We fly blood and test samples between hospitals and unattended stations, and we build our own aircraft, 100 a year. We need an electric medical delivery hexacopter. A nurse must be able to load it, and an attendant to change its battery, without tools and without lifting the aircraft. Cargo and battery must come off independently, and a station must be able to release the cargo by command.

The aircraft finds its pad by camera and holds its heading by satellite. It flies in rain. Our workshop does light metal and plastics work. It has no composite shop, and tooling for the whole aircraft may cost €30,000.

| Need | Target or limit |
|---|---|
| Cargo | 5 kg, in a box 220 × 120 × 160 mm |
| Cargo temperature | full load at 5 °C stays below 8 °C for 20 min at 35 °C outside |
| Loaded flight | 0.33 h |
| Loaded hover | 2,130 W at 44.4 V, the nominal pack voltage our chargers suit |
| Mass ready to fly, without cargo | 11 kg |
| Station bay | 2.1 m long, 2.0 m wide, blades turning |
| Station door | 550 mm high |
| Loaded touchdown | 0.4 m/s without hard contact |
| One rotor lost | controlled landing at full load |
| Tug on the locked cargo | 100 N |
| Weather | IP54 |
| Build cost without battery | €7,000 |

# The design

**What the numbers ask**

My mass estimate is 12.6 kg empty and 17.6 kg loaded, so I size for 17.6 kg. Hover then needs 17.6 × 9.81 / 6 = 29 N a rotor. I allow about twice that, 59 N, for gusts and climbs.

The hard case on the ground is the touchdown. If the feet yield 7 mm like a linear spring, the peak force is 2 × (½ × 17.6 × 0.4² + 173 × 0.007) / 0.007, about 750 N. Everything on board then feels 4.3 g.

**Rotors in a 2.1 × 2.0 m bay**

| Option | Result |
|---|---|
| 457 mm propellers | induced power rises by 559/457, and hover to about 2,500 W; 0.33 h then needs about 825 Wh |
| 711 mm propellers | do not fit: even with touching tips, a regular hexagon is 3 × 711 = 2,133 mm across |
| 559 mm, regular hexagon, 592 mm reach | discs cover 39 mm of the nose module and pass 4 mm from the pod |
| 559 mm, regular hexagon, 700 mm reach | 20 mm left each side of the bay |
| **559 mm, corners at 700 mm, sides at 590 mm** | discs clear the nose by 12 mm and the pod by about 100 mm; 130 mm left each side |

The corner arms lie 25° off the long axis. The closest rotor pair is 592 mm apart, which leaves 33 mm between blade tips.

Each propeller sits directly on an outer-rotor motor. Hover needs an estimated 0.86 N m at 3,430 rpm, against 1.05 N m rated. At 59 N the torque is 0.86 × 59/29 = 1.75 N m, the motor's peak. Two 688 bearings carry the shaft.

**Getting cargo and battery out separately**

A pod that drops downward would need the aircraft lifted, because it is 198 mm deep and only 72 mm off the floor. A fixed hold would make the nurse work under the arms. So the pod slides 280 mm aft on two rails, between the legs, and opens on top with two captive thumb screws.

The battery goes above the frame, under a hatch with a quarter-turn catch. Two bars, each turned 90°, release it upward. The 44.4 V, 18 Ah pack holds 800 Wh; hover at about 2,150 W, boards included, takes 710 Wh in 0.33 h.

The pod's foam well is 8 mm thick, with 0.21 m² of surface. At 0.035 W/m K it lets in about 28 W across 30 K. That warms 5 kg of watery cargo by 1.6 K in 20 minutes.

**Arms and frame without composites**

At the corner clamp the moment is 59 N × 0.442 m = 26 N m. A 25 × 1 mm tube has a section modulus of 435 mm³, so it sees about 60 MPa there, and as much beside the cable holes further out. 6061 yields near 275 MPa, so it carries that once; fatigue at the holes' edges, which see up to about 150 MPa, must still be worked out.

The two front arms bend the frame with 47 N m at their clamps. One 2.2 mm plate, 192 mm wide, would reach about 300 MPa. Two sheets 36 mm apart turn the moment into a pull and a push of about 1,275 N each. The tubes are clamped between them, and eight channels carry the shear. The upper sheet is thicker, 1.2 against 1 mm, because it is compressed.

**Touching down softly**

The skids' axes ride 18 mm up and their tees have an 11 mm radius, which gives the 7 mm of travel. A foot's 190 N acts 132 mm beyond the tee and puts 150 MPa into the 16 × 1 mm skid. I use 7075 there, for a margin of about three at that force. But 7 mm would squeeze the 10 mm of rubber under the skid by up to 70%, so the feet's true stiffness and peak force have yet to be worked out.

**Holding the pod**

A 3 mm pawl blocks the pod. Its end is an arc about its pivot, so a tug does not turn it. The 100 N tug becomes 120 N toward the pivot, about 40 MPa where the strut meets the hub.

The spring closes it with about 75 N mm. A servo crank lifts the lever 25 mm out, which takes about 3 N on a 7 mm crank, or 21 N mm against 600 N mm rated. The crank only pushes, so a finger under the hatch can also free the pod.

**Seeing and hearing**

Two disc antennas stand 460 mm apart for heading and about 85 mm above the propellers; the 550 mm door limits their masts. The sensor module hangs ahead on a boom. Its bought camera gimbal gives 20 N mm; 25 g held 5 mm off its axis needs 1.2 N mm. Finding the pad with the landing camera and holding heading are to be tested in flight.

**Making 100 a year**

There are 24 kinds of nylon part. Even at €3,000 a mould they would take €72,000, so they are sintered. The tooling money goes to four thermoformed covers, the feet and the foam well.

| Pieces | Material | Process and its demand |
|---|---|---|
| Frame plates, pawl | 7075 | laser; flat outlines |
| Side panels, pod rails | 5052 | laser and brake; inside radius one thickness |
| Arms, legs, braces, masts, boom | 6061 | sawn; all but the masts drilled |
| Skids | 7075 | sawn and drilled |
| Root clamps, motor mounts | 6061 | milled; one clamp half serves above and below |
| Spacers, mast caps, heat post | 6061 | turned |
| Tees, sockets, trays, locks, sensor housing | PA12 | sintered; 0.3 mm play on tubes |
| Shell and hatch; pod tub and top | PC-ABS; ASA | thermoformed; draft, openings routed |
| Feet | EPDM | moulded; parted at the widest ring |
| Pod liner | foam | moulded; 1° draft |

Motors, speed controllers, propellers, battery, dock, radios, cameras, servo, hinges and catch are bought.

**Wires**

Power and signal leads run inside the arm tubes to speed controllers under the motors. The battery drops onto a dock that floats 1.25 mm each way, more than the 0.5 mm the pack can move. Slack loops leave the flight controller free on its dampers. The nose harness runs through the boom.

**Assembly and service**

Each arm is built on the bench with its harness. The lower plate receives panels, boom, trays, latch, rails and boards. The arms are laid in, then the upper clamps and plate close over them. Battery tray, landing gear, shell, pod and propellers follow. To lift the shell off, the pod is slid out first, since it hides the screws; then the disc antennas, the hatch's check cords, the switch plug and eight screws from below are undone. Two screws free a propeller.

**Check against the brief**

| Target | Verdict |
|---|---|
| Cargo | box met: the well is at least 249 × 135 × 186 mm; lifting 5 kg to be tested |
| Cargo temperature | to be tested; estimate 6.6 °C |
| 0.33 h, 2,130 W | hover missed by about 20 W: six rotors at 8 A take 2,131 W before the boards, so about 0.1 kg must come off; 0.33 h to be tested, at 89% of the pack |
| 11 kg | missed: about 12.6 kg; arm tubes and plates weigh only about 1.1 kg, so lightening them alone cannot save 1.6 kg; can you accept this mass, for which rotors and landing gear are already sized? |
| Bay | met: 1,828 × 1,739 mm |
| Door | met: 490 mm |
| Touchdown | open until the feet's stiffness is known; then to be tested |
| Rotor lost | to be tested; four rotors need 0.86 × 6/4 = 1.3 N m, above rated and below peak, so it must land at once; as neighbours turn opposite ways, these four cannot steer heading apart from tilt, so another turning order or a spinning landing must be worked out first |
| 100 N tug | to be tested; the pawl's stress is low, the nylon rim's is not worked out yet |
| Tool-free, independent removal | met by hand: pod and battery have separate releases; release on command missed: the servo opens the pawl, but can leave it open when power fails |
| IP54 | to be tested; gaskets at skirt, arms, boom, hatch and nose, grease round the pawl; the gimbal camera outside them needs a sealed type |
| Tooling, €7,000 | not costed; quotes are needed before release; served by sintering, flat plates, repeated arm parts and bought drives |

Two weak spots need a closer look. If power fails with the crank up, the pawl stays open, and its sensor reports that only at the next start. The pod could then fall when someone carries or tips the aircraft, so before release the servo, which the model still has, must give way to a solenoid that lets go without power. Its seat, its supply and its force have still to be worked out: about 3 N over 6 mm for the spring alone, and more to free a pod that leans on its pawl. Release on command must then be tested with it. The upper plate should buckle at about 2.5 times full thrust, an estimate that needs a load test.

design.py (build123d, millimetres) builds the pieces and their assembly, and ends with product, the parts list, where each made piece names the folder of its shop programs. Its other words: bodies: what moves as one, the first standing still; joins: how the copies of a body hold; joints: a tree, each at 0 in the pose drawn; after: joints that move first; holds_by: the pair that keeps a setting, or hand, or load; stops: copies that meet at the end of a range; followers: pushed along until they touch; springs: their two ends; cables: drawn only; order: each copy with the way it comes from, and how far; show: about six seconds of the product at work; comes_out: pulls right out; carries: the load of its use; yearly: how many are made in a year; spec: the ratings, loads, sizes and flows of such a product; drives: what moves each axis; tools: tool points with their payload; balances: it walks, flies, swims or balances; harnesses: wires and cables with their ends, holds and runs, cut to length. Part 1 of 4:

FILE: design.py
"""Medical delivery hexacopter: six direct-drive rotors, a top-loading battery and a cargo pod on rails."""
import functools
import math

from build123d import *


# Sizes are in the aircraft's own frame, with +X to the nose and +Y to the left; it stands with its nose to -y.
HEADING = Rot(0, 0, -90)

# ---- Rotor layout: arms are counted anticlockwise from the front left
ARM_Z = 312
CORNER_ANGLE, CORNER_REACH, SIDE_REACH = 25, 700, 590
CORNER_ROOT, SIDE_ROOT = 213, 130  # inner ends of the tubes
ARM_ANGLES = [CORNER_ANGLE, 90, 180 - CORNER_ANGLE, 180 + CORNER_ANGLE, 270, 360 - CORNER_ANGLE]
FRONT_ARMS, SIDE_ARMS, REAR_ARMS = (0, 5), (1, 4), (2, 3)
BLADE_ANGLES = [128, 44, 145, 164, 27, 48]
ARM_D, TUBE_WALL = 25, 1

# ---- Holes and fits
M3_CLEAR, M4_CLEAR, M2_CLEAR = 3.4, 4.5, 2.4
INSERT_D, INSERT_L, INSERT_FLANGE = 4, 4, (7.5, 1)  # M3 heat-set inserts
PILOT, SMALL_PILOT = 2.3, 1.7  # for 2.9 and 2.2 thread-forming screws
SOCKET_PLAY = 0.3  # a tube or pin in a sintered socket
RUBBER_GRIP = 0.8  # rubber on or in a tube

# ---- Centre frame
PLATE_T, ROOF_T, PLATE_GAP = 1, 1.2, 36
DECK_Z, ROOF_Z = ARM_Z - PLATE_GAP / 2, ARM_Z + PLATE_GAP / 2
BELLY_Z, TOP_Z = DECK_Z - PLATE_T, ROOF_Z + ROOF_T
CLAMP_L, CLAMP_W, CLAMP_RIB, CLAMP_SPINE, CLAMP_SLIT = 45, 39, 6, 7, 1
CLAMP_BOLTS = [(x, y) for x in (-19.5, 19.5) for y in (-16, 16)]
DOWEL_D = 3
SLEEVE_D, SLEEVE_BORE, TIP_GROMMET_X = 22.8, 20, -62
SPACER_D, SPACER_THREAD = 6, 8
TRAY_SPACERS = [(x, y) for x in (-115, 70) for y in (55, -55)]
OPEN_SPACERS = [(x, s * y) for x, y in ((-19, 55), (-200, 25)) for s in (1, -1)]
PANEL_L, PANEL_SPOTS = 78, [(59, 114, -28), (141.5, 97, 10)]  # webs of the side panels in one quarter: x, y, heading
PANEL_FLANGE, PANEL_HOLE, RIVET_D, CLINCH_D = 13, 20, 3.2, 4.2
PANEL_RIVETS, PANEL_SCREWS = [(x, 8) for x in (-32, 0, 32)], [(x, 8) for x in (-32, 32)]
ROOF_PLAN = [(198, 108, 4), (128, 95, 20), (96, 96, 30), (19, 138, 4)]
ROOF_WINDOWS = [((-168, -104), 68), ((-74, 47), 98), ((78, 168), 68)]  # dock, power board and flight controller come out through these

# ---- Motor mount, about the motor's axis on the arm's axis
CUP_D, CUP_H, CUP_WALL, CUP_DECK, LID_T = 76, 30, 1, 2, 0.5
NECK_X, SOCKET_X, TUBE_END_X, SOCKET_D, MOUNT_FILLET = -42, -85, -41, 28, 6.5
LUG_END_X, LUG_Y, LUG_T = -54, 24, 12
PINCH_BOLTS = [(-78, 20), (-62, 20)]
KEY_X, KEY_Y, KEY_BOSS = -48, -17, 7  # the key screw enters a hole in the tube and sets the rotor upright
SLIT_W, SLIT_SAW_D, SLIT_END = 1.2, 40, (-58, 31.5)
MOTOR_BOLTS = [(15 * math.cos(a), 15 * math.sin(a)) for a in map(math.radians, (45, 135, 225, 315))]  # 4 x M4 on a 30 circle
LEAD_HOLE_X, LEAD_HOLE_D, DRAIN_D = 25, 14, 12
DECK_HOLES = [(-27, 0)] + [(x, y) for x in (-22, 22) for y in (-16.5, 16.5)]
LEDGE_Z, LEDGE_W, POCKET_FILLET, TAP_DEPTH = 2, 7, 4.5, 6.5
ESC_SCREWS, LID_SCREWS = [(0, 22), (0, -22)], [(0, 33), (0, -33)]
ESC_X, ESC_W, ESC_Z, ESC_BASE = (-29, 7), 12, (-14, 11), 2  # it stands on edge between the motor screws

# ---- Motor and propeller
MOTOR_D, MOTOR_H, MOTOR_BOSS = 74, 26, 3
STATOR_D, STATOR_Z, SLOTS, POLES = 66, (8, 20), 24, 28
BEARING_Z = (3, 16)  # two 688 bearings, 8 x 16 x 5
PROP_D, PROP_PITCH, HUB_D, HUB_H = 559, 183, 30, 8
PROP_SCREWS = [(6, 0), (-6, 0)]  # 2 x M3, 12 apart
PROP_PLATE, PROP_THREAD = (22, 2), 7
BLADE = [(11, 19, 6.5), (30, 26, 5.5), (60, 42, 4.6), (95, 50, 4.2), (140, 47, 3.6), (190, 38, 2.8), (240, 27, 2), (268, 18, 1.4), (PROP_D / 2, 8, 0.9)]  # radius, chord, thickness

# ---- Landing gear
SKID_Y, SKID_L, SKID_D, FOOT_D, FOOT_L, FOOT_GRIP, FOOT_BELT = 214, 610, 16, 28, 58, 54, 44
FOOT_DROP = 4
SKID_Z = FOOT_D / 2 + FOOT_DROP
LEG_D, LEG_X, LEG_RAKE, LEG_LEAN, LEG_START, LEG_L = 16, 145, 24, 10.5, 14, 270
BRACE_D, BRACE_LEAN, BRACE_L, BRACE_END = 14, 33, 317, 22
BRACE_SPAN = (ARM_Z - SKID_Z) / math.cos(math.radians(BRACE_LEAN))
BRACE_START = BRACE_SPAN - BRACE_END - BRACE_L
BRACE_Y = SKID_Y + BRACE_SPAN * math.sin(math.radians(BRACE_LEAN))
SOCKET_DEPTH, SOCKET_WALL, CROSS_BOLT_AT, CROSS_BOSS, TEE_L = 32, 3, 22, 24, 36  # depth and cross bolts of the sockets
COLLAR_D, COLLAR_L, EAR_Y, EAR_T = 31, 22, 19, 10
COLLAR_SLIT = 2.5  # still open when the widest sintered bore grips its tube
BRACKET_T, BRACKET_NECK, BRACKET_WEB = 6, 16, (4, 22)

# ---- Antennas
MAST_Y, MAST_D, MAST_L, MAST_FOOT = 230, 18, 112, 21
MAST_SLEEVE, MAST_SLEEVE_D = (-45, 27), 36
CAP_SPIGOT_D, CAP_SPIGOT, CAP_COLLAR, CAP_THREAD_D, CAP_THREAD, CAP_RELIEF, CAP_HOLLOW = 15.8, 14, 8, 12, 9, (10.4, 2), (13, 17)  # hollow spigot and M12 x 1 thread
CAP_DRILLED = CAP_HOLLOW[1] + 0.3 * CAP_HOLLOW[0]
DISC_D, DISC_H = 104, 37
FRONT_ROD_R, SIDE_ROD_R, ROD_LEAN, ROD_ROLL, ROD_L, ROD_D = 362, 269, 5, 7, 192, 13
ROD_SEAT, JACK_SEAT, SMA_D = 28, 25, 6.35  # SMA bulkhead jack, 1/4-36
COAX_HOLE, COAX_GROOVE = 6, 2

# ---- Shell and hatch: plans are quarter outlines of (x, y, corner radius)
SHELL_WALL, SKIRT_Z, SKIRT_DROP, DRAFT = 1.2, 284, 110, 3
FLARE = math.tan(math.radians(DRAFT))
END_LUG_Y, SIDE_LUG_X, LUG_REACH, BOND = 42, 125, 9, 0.1
SKIRT_GAP, SKIRT_SEAL = 1, (0.2, 6)  # round the lower plate; insets of the gasket under it from the outside of the skirt
VENT_D, VENT_HOLE, DECK_VENT, NOSE_VENT = 12, 6, (-150, 45), (-10, 32)  # membranes, through which the sealed rooms breathe
WAIST = [(216, 95, 32), (88, 116, 60), (31, 179, 10)]
CREASE_Z, CREASE_SLOPE = 354, 0.1
SEAM = [(211, 90, 32), (80, 99, 200), (28, 109, 100)]
BATTERY_MOUTH = [(198.5, 81.5, 23), (79, 90, 200), (27, 100, 90)]
SEAM_Z, SEAM_TILT, SEAM_GAP, HATCH_LIP, HATCH_INSET = 388, 10, 2, 2, 2
SEAM_PLANE = Plane(Pos(0, 0, SEAM_Z) * Rot(0, -SEAM_TILT, 0))
SHOULDER, SHOULDER_X, SHOULDER_Z, CROWN_SLOPE = [(188, 79, 34), (78, 85, 200), (28, 93, 100)], 12, 426, 0.02
CROWN = [(4, 4), (11, 6.8), (22, 8)]  # inset and rise of the hatch's rounded top
TUNNEL = [(166, 72, 45, 34), (261, 53, 33, 25)]  # arm collars: radius, width, top over the arm's axis, corner
ARM_GATE_W, ARM_GASKET_W, BAND_T = 33, 36, 6
GASKET_T, GASKET_W = 3, 7  # squeezed to SEAM_GAP
HINGE_Y, HINGE_W, HINGE_AXIS, HINGE_SEAT, HINGE_T, HATCH_OPEN = 42, 26, (215.3, -1.5), 211.1, 3, 100  # in the seam's plane
HINGE_SCREWS, HINGE_SCREW_Z, LEAF_SCREWS, LEAF_Z = (-8.2, 8.2), -8.2, [(188, -6), (188, 6)], (SEAM_GAP, SEAM_GAP + 2)
BACKER_T, LEAF_W, LEAF_GAP, LEAF_NOTCH, RIB_X = 1.5, 9.8, 10.8, 9, (40, 181)
STAY_X, STAY_Y, STAY_DROP, STAY_EYE, CORD_HOLE = 45, 68, 5, (-12, 76), 2.6  # check cords, from the crown to the battery tray
BUSH_D, BUSH_BORE, BUSH_SEAT = 19, 10.3, 3
CATCH_X, CATCH_Z, CATCH_WALL, KEEPER_DROP, KEEPER_D = -190, 376, 12, 28, 6
SPINDLE_D, SPINDLE_FLATS, SPINDLE_Z, WING_SPAN, WING_CAP = 9.4, 7, (CATCH_WALL + 6.1, CATCH_WALL + 13), 36, 2
SWITCH_Y, SWITCH_Z, SWITCH_HOLE = -42, 319, 10.2

# ---- Battery
BATTERY_X, BATTERY_L, BATTERY_W, BATTERY_H, HANDLE_RISE = -28, 216, 136, 73, 18
RIB_DEPTH, RIB_WIDTHS = 3, (10, 16)  # front and rear: a pack the wrong way round stops on the front tower
TRAY_FLOOR, TRAY_WALL, TRAY_H, BATTERY_PLAY = 5, 2, 16, 0.5
BATTERY_Z = TOP_Z + TRAY_FLOOR
PAD_SIZE, PAD_SPOTS, PAD_PROUD = (80, 8), [(x, y) for x in (-52, 52) for y in (-63.5, 63.5)], 0.5  # sponge, which presses the pack up against its lock bars
LOCK_X, LOCK_L, LOCK_W, LOCK_T, LOCK_SHELF, LOCK_OPEN = 121, 33, 17, 5, 5.8, 90
LOCK_WING, LOCK_RAMP, LOCK_PIVOT, LOCK_RING, GUARD_DROP = (2.5, 15), (8, 1.5), (5, 12), 1.5, 15.5
TOWER_X, TOWER_W, TOWER_SCREWS = (BATTERY_L / 2 + BATTERY_PLAY, LOCK_X + 8), 28, [(LOCK_X, 8), (LOCK_X, -8)]
TOWER_Z = (TRAY_H - 2, TRAY_FLOOR + BATTERY_H)
DOCK_X, DOCK_Z, DOCK_SIZE, DOCK_SCREWS = -121, 303, (16, 44), [(0, 30), (0, -30)]
DOCK_NOSE, DOCK_FLOAT, DOCK_BUSH = 12, 1.25, (4.5, 2.3, 0.8)  # the dock floats further than the pack can move in its tray

# ---- Boards and radios
PCB_T, PCB_CORNER, POST_Z, TRAY_T = 1.6, 3, 303, 1.6
POWER_BOARD, POWER_HOLES = (120, 92), [(x, y) for x in (-55.5, 55.5) for y in (-41.5, 41.5)] + [(0, 24), (0, -24)]
POWER_TRAY_SCREWS = [(x, y) for x in (-90, 66) for y in (26, -26)]
FC_X, FC_BOARD, FC_HOLES = 110, (60, 60), [(x, y) for x in (-26.5, 26.5) for y in (-26.5, 26.5)]
DAMPERS, DAMPER_D, DAMPER_H, CRADLE_H = [(x, y) for x in (-19, 19) for y in (-23, 23)], 9, 7, 5
DAMPER_NECK, DAMPER_SEAT = 5, 3.4  # board and cradle ride at about 30 Hz, under the rotors' 48 to 82
CRADLE_Z = DECK_Z + DAMPER_SEAT + DAMPER_H
RADIO_X, RADIO_Y, RADIO_SIZE, RADIO_EARS = 112, 52, (40, 26, 9), 24
MODEM_X, MODEM_SIZE, MODEM_EARS = 161, (52, 26, 9), 30
AVIONICS_SCREWS = [(RADIO_X, 58), (RADIO_X, -58), (150, 30), (150, -30)]
BATTERY_PADS, BATTERY_PAD_HOLE = [(-53, 7), (-53, -7)], 4.4
BUS_VOLTS, ARM_AMPS = 44.4, 8  # each arm in loaded hover
ARM_OUTLETS = [(38, 1, 24.5), (0, 1, 13.5), (-38, 1, -24.5), (-38, -1, -24.5), (0, -1, 13.5), (38, -1, 24.5)]  # on the power board: x of the XT60, side, x of the throttle plug
POWER_LINK = ["+5VA_FC", "+5VB_FC", "I_BAT", "V_BAT", "GND", "GND"]
SIGNAL_LINK = ["GND", "TERM", "PWM6", "PWM5", "PWM4", "PWM3", "PWM2", "PWM1", "SAFE", "LOCKED", "SERVO", "BAT_SCL", "BAT_SDA", "FLYING", "ESC_DATA"]
RADIO_FEED, RADIO_LINK, SWITCH_LINK = ["+5V_RADIO", "TERM_IN", "GND"], ["RADIO_TX", "RADIO_RX", "GND"], ["LOOP", "GND", "LAMP", "GND"]
TIE_BACK, TIE_H = 27, 12  # tie mounts stand this far behind each tube
DECK_TIES = [(x, s * y) for x, y in ((78, 74), (-78, 74), (-97, 40)) for s in (1, -1)]

# ---- Sensor module on its boom
NOSE_X, NOSE_WALL, NOSE_FLOOR, NOSE_SPLIT, NOSE_TOP = 400, 1.5, 204, 252, 280
NOSE_LOWER = [(NOSE_FLOOR, -54, 46, 42, 24), (212, -63, 56, 50, 30), (230, -74, 72, 59, 36), (NOSE_SPLIT, -80, 85, 64, 40)]  # z, rear, front, half width, corner
NOSE_UPPER = [NOSE_LOWER[-1], (264, -77, 76, 61, 38), (274, -72, 62, 53, 33), (NOSE_TOP, -65, 48, 43, 26)]
NOSE_SCREWS, WINDOW_D, WINDOW_T, PORT_X = [(x, y) for x in (-48, 42) for y in (-47, 47)], 14, 1, 74.5
BOOM_X, BOOM_W, BOOM_H, BOOM_T = (102, 428), 40, 12, 1  # a closed tube; with the give of the frame the module rides at about 25 Hz, under the rotors' band
BOOM_Z = BELLY_Z - BOOM_H
BOOM_BOLTS, BOOM_SPACERS, COVER_SCREWS = [[(x, y) for x in xs for y in (-15, 15)] for xs in ((110,), (200,), (-20, 20))]
CRUSH_D, CABLE_WAYS, CABLE_HOLE = 6, [(188, 0), (NOSE_X - 42, 0)], 14
HEAT_X, HEAT_D, HEAT_PAD = -10, 14, (3, 2.4)  # a post leads the computer's heat into the boom; its pad, free and squeezed
COVER_PORTS, PORT_D, PORT_SEAL = [(CABLE_WAYS[1][0] - NOSE_X, 0), (HEAT_X, 0)], 20, (28, 1.5)
NOSE_GASKET, NOSE_LEDGE = (3.8, 7.3), (7.8, 1.2, 2)  # insets of the gasket; width of its ledges, thickness below and above
GIMBAL_X, GIMBAL_D, TILT_Z, GIMBAL_SCREWS = -6, 42, 170, [(0, 14), (0, -14)]
LANDING_X, LANDING_Z, LANDING_SCREWS = -39, 225, [(16, 16), (-16, -16)]
RANGER_X, RANGER_Z, RANGER_SCREWS = 28, 217, [(0, 21), (0, -21)]
FLOOR_WINDOWS = [(LANDING_X, 0), (RANGER_X, -8), (RANGER_X, 8)]
STEREO_X, STEREO_Z, STEREO_BASE, STEREO_SCREWS = 58, 240, 46, [(-10, 16), (-10, -16)]
COMPUTER_X, COMPUTER_Z, COMPUTER_SIZE = -10, 244, (76, 60, 8)
COMPUTER_SCREWS = [(x, y) for x in (-34, 24) for y in (-26, 26)]
COMPUTER_TOP = COMPUTER_Z + COMPUTER_SIZE[2]
HEAT_L = BOOM_Z - COMPUTER_TOP - HEAT_PAD[1]

# ---- Pod: rows are half length, half width, height at the ends, height at mid side
POD_X, POD_TOP, POD_FULLNESS, TUB_WALL, TOP_WALL, EAVES_R, LINER_T = -26, 270, 4.2, 1, 1.3, 2.2, 8
POD_BELLY = [(226, 115, 72, 72), (240, 126, 75, 74), (251, 133, 87, 82), (267, 139.5, 122, 100), (283, 145, 166, 120)]
POD_BRIM = (288, 152, 250, 250)
EAVES_Z = POD_BRIM[2] + BOND + TOP_WALL  # the top rests on the brim, and its eaves lap over the tub
POD_EAVES = [(291, 155, 241, 241), (290.5, 154.5, EAVES_Z, EAVES_Z)]
POD_ROOF = [(286, 150, EAVES_Z, EAVES_Z), (281, 146, 258, 258), (271, 138, 266, 266), (255, 124, POD_TOP, POD_TOP)]
RIM_SIZE, RIM_H, RUNNER_H, RIM_FLOOR, RIM_LEDGE, RIM_BOND = (300, 194), 10, 8.5, 1.6, 5, 0.15
LINER_Z, LINER_DRAFT = (POD_BELLY[0][2] + TUB_WALL, POD_TOP - TOP_WALL - 2 * RIM_BOND), 1  # a well of 6 litres holds the cargo under the mouth
MOUTH, LID_LAP, POD_LID_T = (256, 142, 20), 6, 1.5
THUMBS, THUMB_HEAD, THUMB_L, CLIP = [(141, 50), (-141, -50)], (16, 4.5), 6, (6, 2.3, 0.6)  # captive: backed out, they jack the lid and are its knobs
LID_SEAL = (-3.3, 1.3)  # a band round the plug, which the mouth squeezes by 28%
RIM_SCREWS = [(x, y) for x in (-135, -55, 25, 105) for y in (-97.5, 97.5)]
RAIL_L, RAIL_T, RAIL_Y, RAIL_BOLTS = 260, 1.5, (64, 79.5, 93), [(x, 70) for x in (-100, 100)]  # 4 x M4 on 200 x 140
RAIL_H = BELLY_Z - (POD_TOP + RIM_LEDGE - RAIL_T)
RAIL_TAPER, GROOVE_FLARE, GROOVE_OPEN = (15, 4), (24, 3), 60  # lead-ins; the grooves are open on top at the front, so the pod leaves before it can lever
POD_TRAVEL = (RAIL_L + RIM_SIZE[0]) / 2

# ---- Pod latch, about the pawl's pivot
PAWL_X, PAWL_Y, PAWL_Z, PAWL_T, PAWL_R, PAWL_HUB, PAWL_PLAY = -184, -22, 301, 3, 44, 23, 0.3
STRUT = [(0, 0), (-5, -10), (2, -18), (42, -30.5), (46, -22.5), (4.5, -10)]
LEVER_ANGLE, LEVER_W, LEVER_ELBOW, LEVER_TOP, PAWL_SWING = 38, 7, 38, (26, 64), 15  # the lever stands up under the hatch, where a finger frees the pod
SPRING_ARM, SPRING_Y, SPRING_SPAN = 15, -6, 38
LATCH_PLAY, SENSOR_GAP, SENSOR_LAG = 0.8, 0.5, 2.5  # the sensor loses the lever before the pawl is half out
SPRING_D, SPRING_WIRE, SPRING_PIN_D, PIVOT_D = 6, 0.7, 2, 4
SPRING_L = SPRING_SPAN - SPRING_PIN_D
CHEEKS, WALL_Y = 15.6, (-14, -10)
HORN, HORN_D, HORN_Y, CRANK, LATCH_OPEN = (17, 10), 20, (2.3, 6.3), 7, 60  # the crank only lifts the lever, so spring, pod and finger move the pawl without the servo
SERVO_X, SERVO_Y, SERVO_H, SERVO_EARS, SERVO_EAR_Y = (-27, 8), (9, 36), 15, (-31, 12), 15
LATCH_SCREWS, PAWL_SLOT = [(x, y) for x in (-7, 38) for y in (-12, 12)], (-9.7, 42)

CUT = Mode.SUBTRACT


# ======== Features that many pieces share
def polar(r, angle):
    return r * math.cos(math.radians(angle)), r * math.sin(math.radians(angle))


def shifted(spots, dx=0, dy=0):
    return [(x + dx, y + dy) for x, y in spots]


def rod(a, b, d, mode=Mode.ADD):
    """A round bar or hole from point to point."""
    way = Vector(b) - Vector(a)
    add(Solid.make_cylinder(d / 2, way.length, Plane(a, z_dir=way)), mode=mode)


def posts(spots, d, z0, z1, mode=Mode.ADD):
    """Upright bosses or holes."""
    add([Solid.make_cylinder(d / 2, z1 - z0, Plane((x, y, z0))) for x, y in spots], mode=mode)


def block(xs, ys, zs, r=0, mode=Mode.ADD):
    """A pad or pocket between limits, with upright corners of radius r."""
    xs, ys, zs = sorted(xs), sorted(ys), sorted(zs)
    box = Solid.make_box(xs[1] - xs[0], ys[1] - ys[0], zs[1] - zs[0], Plane((xs[0], ys[0], zs[0])))
    add(box.fillet(r, box.edges().filter_by(Axis.Z)) if r else box, mode=mode)


def about(width, middle=0):
    return middle - width / 2, middle + width / 2


def turned(profile, mode=Mode.ADD):
    """A profile of (radius, z) revolved about Z."""
    revolve(Face(Wire.make_polygon([(r, 0, z) for r, z in profile])), Axis.Z, mode=mode)


def hexagon(flats, z0, z1, mode=Mode.ADD):
    add(Solid.extrude(Face(Wire.make_polygon([(*polar(flats / math.sqrt(3), 60 * k), z0) for k in range(6)])), (0, 0, z1 - z0)), mode=mode)


def outline(corners, inset=0, z=0, slope=0):
    """An anticlockwise polygon of (x, y, radius), set in by inset, on a plane that rises along X."""
    lift, bends = lambda p: Vector(p.X, p.Y, z + slope * p.X), []
    for before, (x, y, r), after in zip(corners[-1:] + corners, corners, corners[1:] + corners[:1]):
        here = Vector(x, y)
        u, v = (here - Vector(before[:2])).normalized(), (Vector(after[:2]) - here).normalized()
        turn = math.atan2(u.cross(v).Z, u.dot(v))
        inward = Vector(-u.Y - v.Y, u.X + v.X).normalized()
        here += inward * (inset / math.cos(turn / 2))
        r -= inset if turn > 0 else -inset
        reach, bulge = r * math.tan(abs(turn) / 2), math.copysign(r / math.cos(turn / 2) - r, turn)
        a, b = lift(here - u * reach), lift(here + v * reach)
        bends.append(Edge.make_bezier(a, lift(here), b, weights=[1, math.cos(turn / 2), 1]) if slope else Edge.make_three_point_arc(a, lift(here + inward * bulge), b))
    return Wire([e for a, b in zip(bends, bends[1:] + bends[:1]) for e in (a, Edge.make_line(a @ 1, b @ 0))])


def plan(quarter, dx=0):
    """The whole plan from its front left quarter."""
    half = quarter + [(-x, y, r) for x, y, r in quarter[::-1]]
    return [(s * x + dx, s * y, r) for s in (1, -1) for x, y, r in half]


def skin(*bands):
    """A solid from bands of sections: smooth within a band, creased where two bands meet."""
    faces = [f for band in bands for f in Shell.make_loft(band, ruled=len(band) == 2).faces()]
    return Solid(Shell([Face(bands[0][0]), *faces, Face(bands[-1][-1])])).fix()


def arm_frame(k, r=0):
    """On arm k's axis at radius r, with +X outward."""
    return Pos(0, 0, ARM_Z) * Rot(0, 0, ARM_ANGLES[k]) * Pos(r, 0, 0)


def root(k):
    return SIDE_ROOT if k in SIDE_ARMS else CORNER_ROOT


def reach(k):
    return SIDE_REACH if k in SIDE_ARMS else CORNER_REACH


def point(frame, x=0, y=0, z=0):
    return [round(v, 3) for v in (frame * Pos(x, y, z)).position]


def way(frame, x=0, y=0, z=0):
    return [round(v, 6) for v in (frame * Pos(x, y, z)).position - frame.position]


# ======== Outer bodies
@functools.cache
def shell_body(wall=0, past=0):
    """The shell's outside, or the room behind a wall; past carries it on below the skirt."""
    skirt, crease = [outline(plan(WAIST), wall - drop * FLARE, CREASE_Z - wall / 2 - drop, CREASE_SLOPE) for drop in (SKIRT_DROP, 0)]
    seam = outline(plan([(x - wall / 4, y, r) for x, y, r in SEAM]), 0.75 * wall, -wall)
    arches = []
    for r, width, top, corner in TUNNEL:
        flank = [(width / 2 - wall - z * FLARE, z) for z in (-PLATE_GAP, top - wall)]
        face = Face(Wire.make_polygon([(0, y, z) for y, z in flank] + [(0, -y, z) for y, z in flank[::-1]]))
        arches.append(Pos(r - wall, 0, 0) * Rot(0, -DRAFT, 0) * face.fillet_2d(corner - wall, face.vertices().group_by(Axis.Z)[-1]).outer_wire())
    tunnel, body = Solid.make_loft(arches, ruled=True), skin([skirt, crease], [crease, SEAM_PLANE * seam])
    if not wall:
        tunnel = tunnel.fillet(SHELL_WALL, tunnel.faces().sort_by(Axis.X)[-1].edges().sort_by(Axis.Z)[1:])
        body = body.fillet(SHELL_WALL, body.faces().filter_by(SEAM_PLANE).edges())
    return body.fuse(*[arm_frame(k) * tunnel for k in FRONT_ARMS + REAR_ARMS]).split(Plane.XY.offset(SKIRT_Z - past))


@functools.cache
def hatch_body(wall=0, past=0):
    """The hatch's outside, or the room behind a wall; past carries it on below the rim."""
    top = plan(SHOULDER, SHOULDER_X)
    rim, lip = [SEAM_PLANE * outline(plan(SEAM), HATCH_INSET + wall + z * FLARE, SEAM_GAP + z) for z in (-past, HATCH_LIP - 0.6 * wall)]
    shoulder = outline(top, wall, SHOULDER_Z - 0.6 * wall, CROWN_SLOPE)
    return skin([rim, lip], [lip, shoulder], [shoulder, *[outline(top, inset + wall / 2, SHOULDER_Z + rise - wall, CROWN_SLOPE) for inset, rise in CROWN]])


def pod_ring(row, inset=0, rise=0):
    """A full ellipse round the pod; its height runs from that at the ends to that at mid side."""
    a, b, z_end, z_side = row
    points = []
    for k in range(40):
        c, s = polar(1, 180 + 9 * k)
        f = (abs(c) ** POD_FULLNESS + abs(s) ** POD_FULLNESS) ** (-1 / POD_FULLNESS)
        points.append(Vector((a - inset) * f * c, (b - inset) * f * s, z_side + (z_end - z_side) * math.sin(f * c * math.pi / 2) ** 2 + rise))
    return Wire([Edge.make_spline(points, periodic=True, parameters=list(range(41)))])


@functools.cache
def tub_body(wall=0, past=0):
    """The tub's outside, or the room behind a wall; past carries it on above the brim."""
    belly = [pod_ring(row, wall * side, wall * up) for row, (side, up) in zip(POD_BELLY, ((0.6, 1), (0.75, 0.9), (0.95, 0.55), (1, 0.25), (1, 0.1)))]
    return skin(belly, [belly[-1], pod_ring(POD_BRIM, wall - past * FLARE, past)])


@functools.cache
def roof_body(wall=0, past=0):
    """The pod top's outside, or the room behind a wall; past carries it on below the eaves."""
    eaves = [pod_ring(POD_EAVES[0], wall - past * FLARE, -past), pod_ring(POD_EAVES[1], wall, -wall)]
    roof = [pod_ring(row, wall * side, -wall * down) for row, (side, down) in zip(POD_ROOF, ((0.65, 1), (0.85, 0.65), (0.5, 0.9), (0.15, 1)))]
    body = skin(eaves, [eaves[1], roof[0]], roof)
    return body if wall else body.fillet(EAVES_R, [body.edges().sort_by(SortBy.LENGTH)[-2]])


def nose_ring(row, inset, z):
    _, x0, x1, y, r = row
    return outline([(x1, y, r), (x0, y, r), (x0, -y, r), (x1, -y, r)], inset, z)


@functools.cache
def nose_body(upper, wall=0):
    """One half of the sensor housing, about the module's middle, or the room within it."""
    rings = []
    for row in NOSE_UPPER if upper else NOSE_LOWER:
        z = row[0]
        lift = 0 if z == NOSE_SPLIT else wall if z in (NOSE_FLOOR, NOSE_TOP) else wall / 2
        rings.append(nose_ring(row, wall * (1.2 if z == NOSE_SPLIT else 0.9), z + (-lift if upper else lift)))
    return skin(rings)


# ======== Arms
def tube(d, length, holes=()):
    """A sawn tube along X; holes are (x, diameter, direction, through both walls)."""
    with BuildPart() as p:
        with BuildSketch(Plane.YZ):
            Circle(d / 2)
            Circle(d / 2 - TUBE_WALL, mode=CUT)
        extrude(amount=length)
        for x, size, toward, both in holes:
            middle, out = Vector(x, 0, 0), Vector(toward) * d
            rod(middle - out if both else middle, middle + out, size, CUT)
    return p.part


DOWEL_HOLE = (CLAMP_L / 2, DOWEL_D + 0.1, (0, 0, -1), False)
KEY_HOLES = [(x + KEY_X, DOWEL_D + 0.1, (0, -1, 0), False) for x in (CORNER_REACH - CORNER_ROOT, SIDE_REACH - SIDE_ROOT)]
ROD_WAY = (math.sin(math.radians(ROD_LEAN)), 0, -math.cos(math.radians(ROD_LEAN)))
TUBES = {
    "front arm": (ARM_D, CORNER_REACH + TUBE_END_X - CORNER_ROOT, [DOWEL_HOLE, KEY_HOLES[0], (FRONT_ROD_R - CORNER_ROOT, COAX_HOLE + 1, ROD_WAY, False)]),
    "rear arm": (ARM_D, CORNER_REACH + TUBE_END_X - CORNER_ROOT, [DOWEL_HOLE, KEY_HOLES[0]]),
    "side arm": (ARM_D, SIDE_REACH + TUBE_END_X - SIDE_ROOT, [DOWEL_HOLE, KEY_HOLES[1], (MAST_Y - SIDE_ROOT, COAX_HOLE, (0, 0, 1), False), (SIDE_ROD_R - SIDE_ROOT, COAX_HOLE + 1, ROD_WAY, False)]),
    "leg": (LEG_D, LEG_L, [(CROSS_BOLT_AT, M3_CLEAR, (0, 1, 0), True), (LEG_L - CROSS_BOLT_AT, M3_CLEAR, (0, 0, 1), True)]),
    "brace": (BRACE_D, BRACE_L, [(x, M3_CLEAR, (0, 0, 1), True) for x in (CROSS_BOLT_AT, BRACE_L - CROSS_BOLT_AT)]),
    "skid": (SKID_D, SKID_L, [(SKID_L / 2 + x, M3_CLEAR, (0, 1, 0), True) for x in (-LEG_X, LEG_X)] + [(SKID_L / 2, M3_CLEAR, (0, *polar(1, -LEG_LEAN - BRACE_LEAN)), True)]),
    "mast": (MAST_D, MAST_L, []),
}


def make_front_arm_tube():
    return tube(*TUBES["front arm"])


def make_rear_arm_tube():
    return tube(*TUBES["rear arm"])


def make_side_arm_tube():
    return tube(*TUBES["side arm"])


def mount_plan():
    """The mount seen from above: cup, neck, pinch lug and key boss."""
    with BuildSketch() as s:
        Circle(CUP_D / 2)
        Rectangle(-SOCKET_X, SOCKET_D + 1, align=(Align.MAX, Align.CENTER))
        with Locations((SOCKET_X, 0)):
            Rectangle(LUG_END_X - SOCKET_X, LUG_Y + 1, align=Align.MIN)
        Polygon((KEY_X - KEY_BOSS / 2 + 2 * KEY_Y + 2, 0), (KEY_X - KEY_BOSS / 2, KEY_Y), (0, KEY_Y), (0, 0), align=None)
        fillet([v for v in s.vertices() if (abs(abs(v.Y) - (SOCKET_D + 1) / 2) < 0.01 and v.X > SOCKET_X + 1) or (abs(v.Y - KEY_Y) < 0.01 and v.X > KEY_X)], MOUNT_FILLET)
    return s.sketch


def socket_section():
    """The tube socket, its lug and its key boss, seen along the arm."""
    with BuildSketch() as s:
        Circle(SOCKET_D / 2)
        Rectangle(LUG_Y, LUG_T, align=(Align.MIN, Align.CENTER))
        fillet([v for v in s.vertices() if 0 < v.X < LUG_Y - 1], MOUNT_FILLET)
        flank = math.degrees(math.atan2(KEY_BOSS / 2, KEY_Y) - math.acos(SOCKET_D / 2 / math.hypot(KEY_Y, KEY_BOSS / 2)))
        Polygon(polar(SOCKET_D / 2, flank), (KEY_Y, KEY_BOSS / 2), (KEY_Y, -KEY_BOSS / 2), polar(SOCKET_D / 2, -flank), align=None)
    return s.sketch


def cup_pocket(screws):
    """The cup's hollow, with a tongue left standing from the wall to each screw."""
    with BuildSketch() as s:
        Circle(CUP_D / 2 - CUP_WALL)
        for x, y in screws:
            SlotCenterPoint((x, math.copysign(CUP_D / 2, y)), (x, y), LEDGE_W, mode=CUT)
        fillet([v for v in s.vertices() if abs(math.hypot(v.X, v.Y) - CUP_D / 2 + CUP_WALL) < 0.01 and abs(v.Y) > 1], POCKET_FILLET)
    return s.sketch


LID_BOSSES = [(x, y - math.copysign(2.5, y)) for x, y in LID_SCREWS]


def make_motor_mount():
    half = CUP_H / 2
    with BuildPart() as p:
        block((NECK_X, CUP_D), about(2 * CUP_D), (-half, half))
        extrude(Plane.YZ.offset(SOCKET_X) * socket_section(), NECK_X - SOCKET_X)
        extrude(mount_plan(), half, both=True, mode=Mode.INTERSECT)
        extrude(Plane.XY.offset(-half) * cup_pocket(LID_BOSSES), half + LEDGE_Z, mode=CUT)
        extrude(Plane.XY.offset(-half) * cup_pocket(ESC_SCREWS), CUP_H - CUP_DECK, mode=CUT)
        rod((SOCKET_X, 0, 0), (TUBE_END_X, 0, 0), ARM_D, CUT)  # 25 H8
        rod((TUBE_END_X, 0, 0), (-CUP_D / 3, 0, 0), SLEEVE_BORE, CUT)
        add(Solid.make_cone(ARM_D / 2 + 0.5, ARM_D / 2, 0.5, Plane.YZ.offset(SOCKET_X)), mode=CUT)
        with BuildSketch():
            SlotCenterPoint((SOCKET_X, SLIT_END[1]), SLIT_END, SLIT_SAW_D)
        extrude(amount=SLIT_W / 2, both=True, mode=CUT)
        posts(PINCH_BOLTS, M3_CLEAR, -half, 0, CUT)
        posts(PINCH_BOLTS, 3, 0, half, CUT)
        rod((KEY_X, KEY_Y, 0), (KEY_X, 0, 0), 3, CUT)
        for spots, d in ((MOTOR_BOLTS, M4_CLEAR), ([(LEAD_HOLE_X, 0)], LEAD_HOLE_D), ([(0, 0)] + DECK_HOLES, DRAIN_D)):
            posts(spots, d, half - CUP_DECK, half, CUT)
        for spots, z in ((ESC_SCREWS, LEDGE_Z), (LID_SCREWS, -half)):
            posts(spots, 3, z, z + TAP_DEPTH, CUT)
            posts(spots, 2.5, z, z + TAP_DEPTH + 2, CUT)
    return p.part


def make_motor_stator():
    with BuildPart() as p:
        turned([(4.5, -1.5), (DRAIN_D / 2 - 0.4, -1.5), (DRAIN_D / 2 - 0.05, -1), (DRAIN_D / 2 - 0.05, 0), (MOTOR_D / 2, 0), (MOTOR_D / 2, 1), (MOTOR_D / 2 - 5, 4), (19, 4), (19, 7), (10, 7), (10, 21), (8, 21), (8, 16), (7, 16), (7, 8), (8, 8), (8, 0.5), (4.5, 0.5)])
        with BuildSketch(Plane.XY.offset(STATOR_Z[0])):  # laminations on a spoked hub
            Circle(STATOR_D / 2)
            Circle(STATOR_D / 2 - 1.2, mode=CUT)
            with PolarLocations(STATOR_D / 2, SLOTS, 180 / SLOTS):
                Rectangle(4, 2, mode=CUT)
            with PolarLocations(27, SLOTS):
                Rectangle(10.6, 2.6)
            Circle(22.5)
            Circle(19, mode=CUT)
            with PolarLocations(14.5, 4):
                Rectangle(10.5, 4)
        extrude(amount=STATOR_Z[1] - STATOR_Z[0])
        posts(MOTOR_BOLTS, 4, 0, 7, CUT)
    return p.part


def make_motor_winding():
    z0, z1 = STATOR_Z
    with BuildPart() as p:
        with PolarLocations(0, SLOTS):
            block((23.2, 31.2), about(5.6), (z0 - 2, z1 + 2))
            block((23, 32), about(2.6), (z0, z1), mode=CUT)
        turned([(21, z1), (24, z1), (24, z1 + 2), (21, z1 + 2)])
    return p.part


def make_motor_bearing():
    with BuildPart() as p:
        turned([(4, 0), (5.3, 0), (5.3, 0.3), (7, 0.3), (7, 0), (8, 0), (8, 5), (7, 5), (7, 4.7), (5.3, 4.7), (5.3, 5), (4, 5)])
    return p.part


def make_motor_rotor():
    r, seat = MOTOR_D / 2, MOTOR_H + MOTOR_BOSS
    with BuildPart() as p:
        turned([(0, 1), (5.2, 1), (5.2, 2.95), (3.98, 2.95), (3.98, 21.05), (5.2, 21.05), (5.2, 22), (11, 22), (12, 24.5), (r - 6, 24.5), (r - 1.5, 20.5), (r - 1.5, 5), (r, 5),
                (r, 21.5), (r - 5, MOTOR_H), (12, MOTOR_H), (11, seat), (1.98, seat), (1.98, seat + 3.5), (1.5, seat + 4), (0, seat + 4)])
        with PolarLocations(0, POLES):  # magnets
            block((STATOR_D / 2 + 0.5, r - 1), about(6), STATOR_Z)
        posts(PROP_SCREWS, 3, seat - PROP_THREAD, seat, CUT)
    return p.part


def propeller(hand):
    """Two twisted blades on a hub; hand 1 lifts when it turns anticlockwise seen from above."""
    sections = []
    for r, chord, thick in BLADE:
        pitch = min(math.atan(PROP_PITCH / (2 * math.pi * r)), math.radians(min(19, (r - BLADE[0][0]) / 1.7)))
        at = lambda u, v: Vector(r, hand * ((0.42 - u) * chord * math.cos(pitch) - v * thick * math.sin(pitch)), HUB_H / 2 + (0.42 - u) * chord * math.sin(pitch) + v * thick * math.cos(pitch))
        foil = [at(u, v) for u, v in ((1, 0), (0.7, 0.38), (0.35, 0.58), (0.08, 0.33), (0, -0.05), (0.08, -0.36), (0.35, -0.42), (0.7, -0.28), (1, -0.16))]
        sections.append(Wire([Edge.make_spline(foil, parameters=[0, 2, 4.2, 6.1, 7, 7.9, 9.8, 12, 14]), Edge.make_line(foil[-1], foil[0])]))
    with BuildPart() as p:
        posts([(0, 0)], HUB_D, 0, HUB_H)
        with PolarLocations(0, 2):
            add(Solid.make_loft(sections))
        posts([(0, 0)], 4, 0, HUB_H, CUT)
        posts(PROP_SCREWS, 3.2, 0, HUB_H, CUT)
    return p.part


def make_propeller_ccw():
    return propeller(1)


def make_propeller_cw():
    return propeller(-1)


def make_propeller_plate():
    with BuildPart() as p:
        posts([(0, 0)], PROP_PLATE[0], 0, PROP_PLATE[1])
        posts(PROP_SCREWS, M3_CLEAR, 0, PROP_PLATE[1], CUT)
    return p.part


# ======== Landing gear
def make_leg():
    return tube(*TUBES["leg"])


def make_brace():
    return tube(*TUBES["brace"])


def make_skid():
    return tube(*TUBES["skid"])


def cross_boss(at, across):
    rod(at - across * CROSS_BOSS / 2, at + across * CROSS_BOSS / 2, 9)


def cross_hole(at, across):
    rod(at - across * CROSS_BOSS / 2, at + across * CROSS_BOSS / 2, M3_CLEAR, CUT)


def tube_socket(origin, along, across, d, floor):
    """A socket that grows from origin; its tube ends floor along it, and is pinned by a cross bolt."""
    origin, along, across = Vector(origin), Vector(along), Vector(across)
    bolt, mouth = origin + along * (floor + CROSS_BOLT_AT), origin + along * (floor + SOCKET_DEPTH)
    rod(origin, mouth, d + 2 * SOCKET_WALL - 1)
    cross_boss(bolt, across)
    rod(origin + along * floor, mouth, d + SOCKET_PLAY, CUT)
    add(Solid.make_cone(d / 2 + 0.8, d / 2 - 0.2, 1, Plane(mouth, z_dir=-along)), mode=CUT)
    cross_hole(bolt, across)


def sleeve_bore(d, x0, x1):
    """The bore of a sintered sleeve along X, with a lead-in at each end."""
    r = (d + SOCKET_PLAY) / 2
    revolve(Face(Wire.make_polygon([(x0, 0), (x0, r + 0.6), (x0 + 0.6, r), (x1 - 0.6, r), (x1, r + 0.6), (x1, 0)])), Axis.X, mode=CUT)


def tee(rake, across, d, floor):
    with BuildPart() as p:
        rod((-TEE_L / 2, 0, 0), (TEE_L / 2, 0, 0), SKID_D + 2 * SOCKET_WALL)
        tube_socket((0, 0, 0), way(Rot(0, -rake, 0), z=1), across, d, floor)
        cross_boss(Vector(), Vector(0, 1, 0))
        sleeve_bore(SKID_D, *about(TEE_L))
        cross_hole(Vector(), Vector(0, 1, 0))
    return p.part


def make_leg_tee():
    return tee(LEG_RAKE, (0, 1, 0), LEG_D, LEG_START)


def make_brace_tee():
    return tee(0, (1, 0, 0), BRACE_D, BRACE_START)


GEAR = Pos(0, SKID_Y, SKID_Z) * Rot(LEG_LEAN, 0, 0)  # the left skid; its legs lie in this frame's XZ plane
LEGS = [GEAR * Pos(s * LEG_X, 0, 0) * Rot(0, -s * LEG_RAKE, 0) for s in (1, -1)]
BRACE = Pos(0, SKID_Y, SKID_Z) * Rot(-BRACE_LEAN, 0, 0)
BRACKET = Pos(0, SIDE_ROOT + CLAMP_L / 2, BELLY_Z)


def make_leg_bracket():
    bolts, legs, top = [(y, x) for x, y in CLAMP_BOLTS], [BRACKET.inverse() * leg for leg in LEGS], LEG_START + LEG_L + BRACKET_NECK
    with BuildPart() as p:
        block(about(60), about(CLAMP_L + 2), (-BRACKET_T, 0), 8)
        web = Face(Wire.make_polygon([point(leg, z=top - drop) for leg, drop in zip(legs + legs[::-1], (0, 0, BRACKET_WEB[1], BRACKET_WEB[1]))]))
        extrude(web, BRACKET_WEB[0] / 2, both=True)
        for leg in legs:  # the cross bolts lie fore and aft, clear of the pod
            tube_socket(point(leg, z=top), way(leg, z=-1), way(leg, x=1), LEG_D, BRACKET_NECK)
        posts(bolts, INSERT_D, -BRACKET_T, 0, CUT)
        posts(bolts, INSERT_FLANGE[0] + SOCKET_PLAY, -SOCKET_DEPTH - BRACKET_NECK, -BRACKET_T, CUT)
        block(about(20), (-17, 3), (-BRACKET_T, 0), 4, CUT)
    return p.part


def make_bracket_insert():
    """Its end bears on the plate and its flange lies under the bracket, which hangs on it."""
    with BuildPart() as p:
        posts([(0, 0)], INSERT_D, -BRACKET_T, 0)
        posts([(0, 0)], INSERT_FLANGE[0], -BRACKET_T - INSERT_FLANGE[1], -BRACKET_T)
        posts([(0, 0)], 3, -BRACKET_T - INSERT_FLANGE[1], 0, CUT)
    return p.part


def make_brace_head():
    with BuildPart() as p:
        rod((-COLLAR_L, 0, 0), (COLLAR_L / 2, 0, 0), COLLAR_D)
        tube_socket((0, 0, 0), way(Rot(0, BRACE_LEAN, 0), z=-1), (0, 1, 0), BRACE_D, BRACE_END)
        block(about(12), (0, EAR_Y + 5), about(EAR_T), 3)
        sleeve_bore(ARM_D, -COLLAR_L, COLLAR_L / 2)
        block(about(3 * COLLAR_L), (0, 2 * EAR_Y), about(COLLAR_SLIT), mode=CUT)
        posts([(0, EAR_Y)], M3_CLEAR, *about(EAR_T), CUT)
    return p.part


def make_skid_foot():
    """Along Z from its mouth, with its sole toward +X."""
    rings = [Wire.make_circle(r, Plane((x, 0, z))) for r, x, z in ((SKID_D / 2 + 1.5, 0, 0), (FOOT_D / 2 - 0.4, FOOT_DROP, FOOT_BELT - 10), (FOOT_D / 2, FOOT_DROP, FOOT_BELT), (FOOT_D / 2 - 0.4, FOOT_DROP, FOOT_L))]
    with BuildPart() as p:
        add(Solid.make_loft(rings, ruled=True))
        fillet(p.edges().sort_by(Axis.Z)[-1], 4)
        posts([(0, 0)], SKID_D - RUBBER_GRIP, 0, FOOT_GRIP, CUT)
    return p.part


# ======== Antennas
def make_mast():
    return tube(*TUBES["mast"])


def make_mast_socket():
    with BuildPart() as p:
        rod((MAST_SLEEVE[0], 0, 0), (MAST_SLEEVE[1], 0, 0), MAST_SLEEVE_D)
        chamfer(p.edges().filter_by(GeomType.CIRCLE), 2)
        spigot = CAP_SPIGOT_D / 2
        turned([(0, 0), (12, 0), (12, MAST_FOOT), (spigot, MAST_FOOT), (spigot, MAST_FOOT + 24), (spigot - 1, MAST_FOOT + 25), (0, MAST_FOOT + 25)])
        sleeve_bore(ARM_D, *MAST_SLEEVE)
        for x0, x1 in ((MAST_SLEEVE[0] + 5, -9), (9, MAST_SLEEVE[1] - 5)):  # cored out
            rod((x0, 0, 0), (x1, 0, 0), MAST_SLEEVE_D - 3, CUT)
        posts([(0, 0)], COAX_HOLE, 0, MAST_FOOT + 25, CUT)
    return p.part


def make_mast_cap():
    """Z = 0 on the mast's end; M12 x 1 for the antenna."""
    spigot, thread, relief, top = CAP_SPIGOT_D / 2, CAP_THREAD_D / 2, CAP_RELIEF[0] / 2, CAP_COLLAR + CAP_THREAD
    with BuildPart() as p:
        turned([(0, -CAP_SPIGOT), (spigot - 0.5, -CAP_SPIGOT), (spigot, 0.5 - CAP_SPIGOT), (spigot, 0), (MAST_D / 2, 0), (MAST_D / 2, CAP_COLLAR), (relief, CAP_COLLAR),
                (relief, CAP_COLLAR + CAP_RELIEF[1]), (thread, CAP_COLLAR + CAP_RELIEF[1]), (thread, top - 0.8), (thread - 0.8, top), (0, top)])
        posts([(0, 0)], COAX_HOLE, -CAP_SPIGOT, top, CUT)
        turned([(0, -CAP_SPIGOT), (CAP_HOLLOW[0] / 2, -CAP_SPIGOT), (CAP_HOLLOW[0] / 2, CAP_HOLLOW[1] - CAP_SPIGOT), (0, CAP_DRILLED - CAP_SPIGOT)], CUT)
    return p.part


def make_mast_jack():
    with BuildPart() as p:
        turned([(0, -12), (1.75, -12), (1.75, -8), (COAX_HOLE / 2 - 0.4, -8), (COAX_HOLE / 2 - 0.05, -7), (COAX_HOLE / 2 - 0.05, 0), (4, 0), (4, 1), (2, 1), (2, 2), (0, 2)])
    return p.part


def make_disc_antenna():
    r = DISC_D / 2
    with BuildPart() as p:
        with BuildSketch(Plane.XZ):
            with BuildLine():
                Polyline((0, DISC_H), (0, 0), (11, 0), (20, 9), (r - 4, 13), (r, 15), (r, 19))
                TangentArc((0, DISC_H), (r, 19), tangent=(1, 0))
            make_face()
        revolve(axis=Axis.Z)
        posts([(0, 0)], CAP_THREAD_D, 0, CAP_THREAD + 2, CUT)
    return p.part


LEAN = Rot(0, -ROD_LEAN, 0)  # the rods splay outward along their arms


def make_antenna_holder():
    keel = -(ARM_D + COAX_GROOVE) / 2
    with BuildPart() as p:
        rod((-COLLAR_L / 2, 0, 0), (COLLAR_L / 2, 0, 0), COLLAR_D)
        rod((-COLLAR_L / 2, 0, keel), (0, 0, keel), 3 * COAX_GROOVE)
        with Locations(LEAN):
            posts([(0, 0)], ROD_D + 2, -ROD_SEAT, 0)
            hexagon(8.3, -JACK_SEAT, 0, CUT)
            posts([(0, 0)], 6.6, -ROD_SEAT, 0, CUT)
        sleeve_bore(ARM_D, *about(COLLAR_L))
        block((-COLLAR_L / 2, 0), about(COAX_GROOVE), (keel - COAX_GROOVE / 2, 0), mode=CUT)  # the pigtail lies here while the holder slides along the tube; adhesive then fills it
    return p.part


def make_antenna_jack():
    with BuildPart() as p:
        hexagon(8, 0, 2.5)
        posts([(0, 0)], SMA_D, -10, 0)
        posts([(0, 0)], 3.5, 0, 6)
    return p.part


def make_rod_antenna():
    r = ROD_D / 2
    with BuildPart() as p:
        turned([(0, 0), (r, 0), (r, -20), (r - 0.8, -21), (r, -22), (r - 0.3, -50), (3, -ROD_L), (0, -ROD_L)])
        fillet(p.edges().sort_by(Axis.Z)[0], 2)
        posts([(0, 0)], SMA_D, -8, 0, CUT)
    return p.part


# ======== Gimbal camera, about its tilt axis
def make_gimbal_base():
    top = NOSE_FLOOR - TILT_Z
    with BuildPart() as p:
        posts([(0, 0)], GIMBAL_D, 19, top)
        chamfer(p.edges().sort_by(Axis.Z)[0], 2)
        block(about(20), (-23, -15), (0, top - 4), 3)
        rod((0, -24, 0), (0, -13.5, 0), 26)
        rod((0, -20, 0), (0, -13.5, 0), 6, CUT)
        posts(GIMBAL_SCREWS, 3, top - 6, top, CUT)
    return p.part


def make_gimbal_camera():
    with BuildPart() as p:
        Box(28, 26, 26)
        fillet(p.edges().filter_by(Axis.Y), 5)
        rod((0, 0, 0), (0, -19.9, 0), 5.96)
        rod((0, 0, 0), (16.5, 0, 0), 15)
        rod((15, 0, 0), (16.5, 0, 0), 11, CUT)
    return p.part


# ======== Centre frame
def skirt_frame(x, y, heading, z):
    """On the inside of the skirt at height z, below the point x, y of the waist, with +X outward."""
    return Pos(x, y, z) * Rot(0, 0, heading) * Pos((CREASE_Z + CREASE_SLOPE * x - z) * FLARE - SHELL_WALL, 0, 0)


FLANK = math.atan2(WAIST[1][1] - WAIST[0][1], WAIST[0][0] - WAIST[1][0])
LUG_SPOTS = [(WAIST[0][0], END_LUG_Y, 0), (SIDE_LUG_X, WAIST[0][1] + (WAIST[0][0] - SIDE_LUG_X) * math.tan(FLANK), 90 - math.degrees(FLANK))]
LUGS = [skirt_frame(sx * x, sy * y, sy * (90 + sx * (heading - 90)), DECK_Z) for x, y, heading in LUG_SPOTS for sx in (1, -1) for sy in (1, -1)]
SHELL_SCREWS = [point(lug, -LUG_REACH)[:2] for lug in LUGS]
CLAMPS = [arm_frame(k, root(k) + CLAMP_L / 2) for k in range(6)]
CLAMP_HOLES = [point(c, x, y)[:2] for c in CLAMPS for x, y in CLAMP_BOLTS]

SPACERS = TRAY_SPACERS + OPEN_SPACERS + BOOM_SPACERS
PANELS = [Pos(sx * x, sy * y) * Rot(0, 0, sx * sy * heading + 90 * (1 + sy)) for x, y, heading in PANEL_SPOTS for sx in (1, -1) for sy in (1, -1)]
RADIO_SCREWS = [(RADIO_X + x, y) for y in (RADIO_Y, -RADIO_Y) for x in (RADIO_EARS, -RADIO_EARS)] + [(MODEM_X, y) for y in (MODEM_EARS, -MODEM_EARS)]
RAIL_HOLES = [(s * x, s * y) for s in (1, -1) for x, y in RAIL_BOLTS]
DECK_SCREWS = POWER_TRAY_SCREWS + AVIONICS_SCREWS + shifted(LATCH_SCREWS, PAWL_X, PAWL_Y)


def skirt_plan(inset):
    """The shell's plan at the lower plate, set in from its outside."""
    return Pos(0, 0, -BELLY_Z) * section(shell_body(inset), Plane.XY.offset(BELLY_Z), mode=Mode.PRIVATE).face()


def panel_holes(spots):
    return [point(panel, x, y)[:2] for panel in PANELS for x, y in spots]


def make_lower_plate():
    with BuildPart() as p:
        extrude(skirt_plan(SHELL_WALL + SKIRT_GAP), PLATE_T, (0, 0, 1))
        for spots, d in ((CLAMP_HOLES + SPACERS + SHELL_SCREWS + DECK_SCREWS + BOOM_BOLTS, M3_CLEAR), (panel_holes(PANEL_RIVETS), RIVET_D + 0.1), (RAIL_HOLES, M4_CLEAR),
                         (CABLE_WAYS[:1], CABLE_HOLE), ([DECK_VENT], VENT_HOLE)):
            posts(spots, d, 0, PLATE_T, CUT)
        block([PAWL_X + x for x in PAWL_SLOT], about(PAWL_T + 1.4, PAWL_Y), (0, PLATE_T), 0.5, CUT)  # the pawl's hub and the latch bracket close it
    return p.part


def make_skirt_gasket():
    """Stuck under the lower plate's edge, from one flank of the boom round to the other; the skirt is drawn down over it."""
    with BuildPart() as p:
        extrude(skirt_plan(SKIRT_SEAL[0]), GASKET_T, (0, 0, 1))
        extrude(skirt_plan(SKIRT_SEAL[1]), GASKET_T, (0, 0, 1), mode=CUT)
        block(BOOM_X, about(BOOM_W), (0, GASKET_T), mode=CUT)
        posts(CLAMP_HOLES, 7, 0, GASKET_T, CUT)
    return p.part


def make_boom_gasket():
    """Seen along the boom, on which it lies; the shell's gate squeezes it by a third."""
    with BuildPart() as p:
        extrude(boom_gate(GASKET_T - SEAM_GAP), BAND_T)
        split(bisect_by=Plane.ZX.offset(BELLY_Z))
    return p.part


def make_vent():
    with BuildPart() as p:
        posts([(0, 0)], VENT_D, 0, 0.3)
    return p.part


def make_upper_plate():
    with BuildPart() as p:
        with BuildSketch():
            add(Face(outline(plan(ROOF_PLAN))))
            for k in range(6):  # a tongue over each root clamp
                with Locations(Rot(0, 0, ARM_ANGLES[k]) * Pos(root(k), 0)):
                    RectangleRounded(2 * CLAMP_L + 1, CLAMP_W + 1, 3)
            with Locations(*SPACERS):
                Circle(5)
        extrude(amount=ROOF_T)
        posts(CLAMP_HOLES + SPACERS + panel_holes(PANEL_SCREWS), M3_CLEAR, 0, ROOF_T, CUT)
        for xs, width in ROOF_WINDOWS:
            block(xs, about(width), (0, ROOF_T), 10, CUT)
        posts([(0, 92), (0, -92)], 50, 0, ROOF_T, CUT)  # a hand's way to the arm plugs
        posts(RADIO_SCREWS[:4] + POWER_HOLES[2:4], 7, 0, ROOF_T, CUT)  # a driver's way to the screws below
    return p.part


def bent_strip(corners, thickness, length):
    """A sheet section bent through the (y, z) corners of its middle line, inside radius one thickness, along X."""
    with BuildPart() as p:
        with BuildSketch(Plane.YZ):
            with BuildLine():
                FilletPolyline(*corners, radius=1.5 * thickness)
            trace(line_width=thickness)
        extrude(amount=length)
    return p.part


def make_side_panel():
    """A channel, riveted to the lower plate and screwed to the upper; it carries the shear between them from one arm root toward the next."""
    middle = PLATE_T / 2
    strip = bent_strip([(PANEL_FLANGE, middle), (middle, middle), (middle, PLATE_GAP - middle), (PANEL_FLANGE, PLATE_GAP - middle)], PLATE_T, PANEL_L)
    with BuildPart() as p:
        add(Pos(-PANEL_L / 2, 0, 0) * strip)
        posts(PANEL_RIVETS, RIVET_D + 0.1, 0, PLATE_T, CUT)
        posts(PANEL_SCREWS, CLINCH_D, PLATE_GAP - PLATE_T, PLATE_GAP, CUT)
        with Locations((0, 0, PLATE_GAP / 2)), GridLocations(PANEL_HOLE + 4, 0, 3, 1):
            rod((0, 0, 0), (0, PLATE_T, 0), PANEL_HOLE, CUT)
    return p.part


def clamp_plan():
    with BuildSketch() as s:
        Rectangle(CLAMP_L, CLAMP_SPINE)
        with GridLocations(CLAMP_L - CLAMP_RIB, 0, 2, 1):
            Rectangle(CLAMP_RIB, CLAMP_W)
        fillet([v for v in s.vertices() if abs(v.Y) < CLAMP_SPINE], 4.5)
        fillet([v for v in s.vertices() if abs(v.Y) > CLAMP_W / 2 - 1], 2)
    return s.sketch
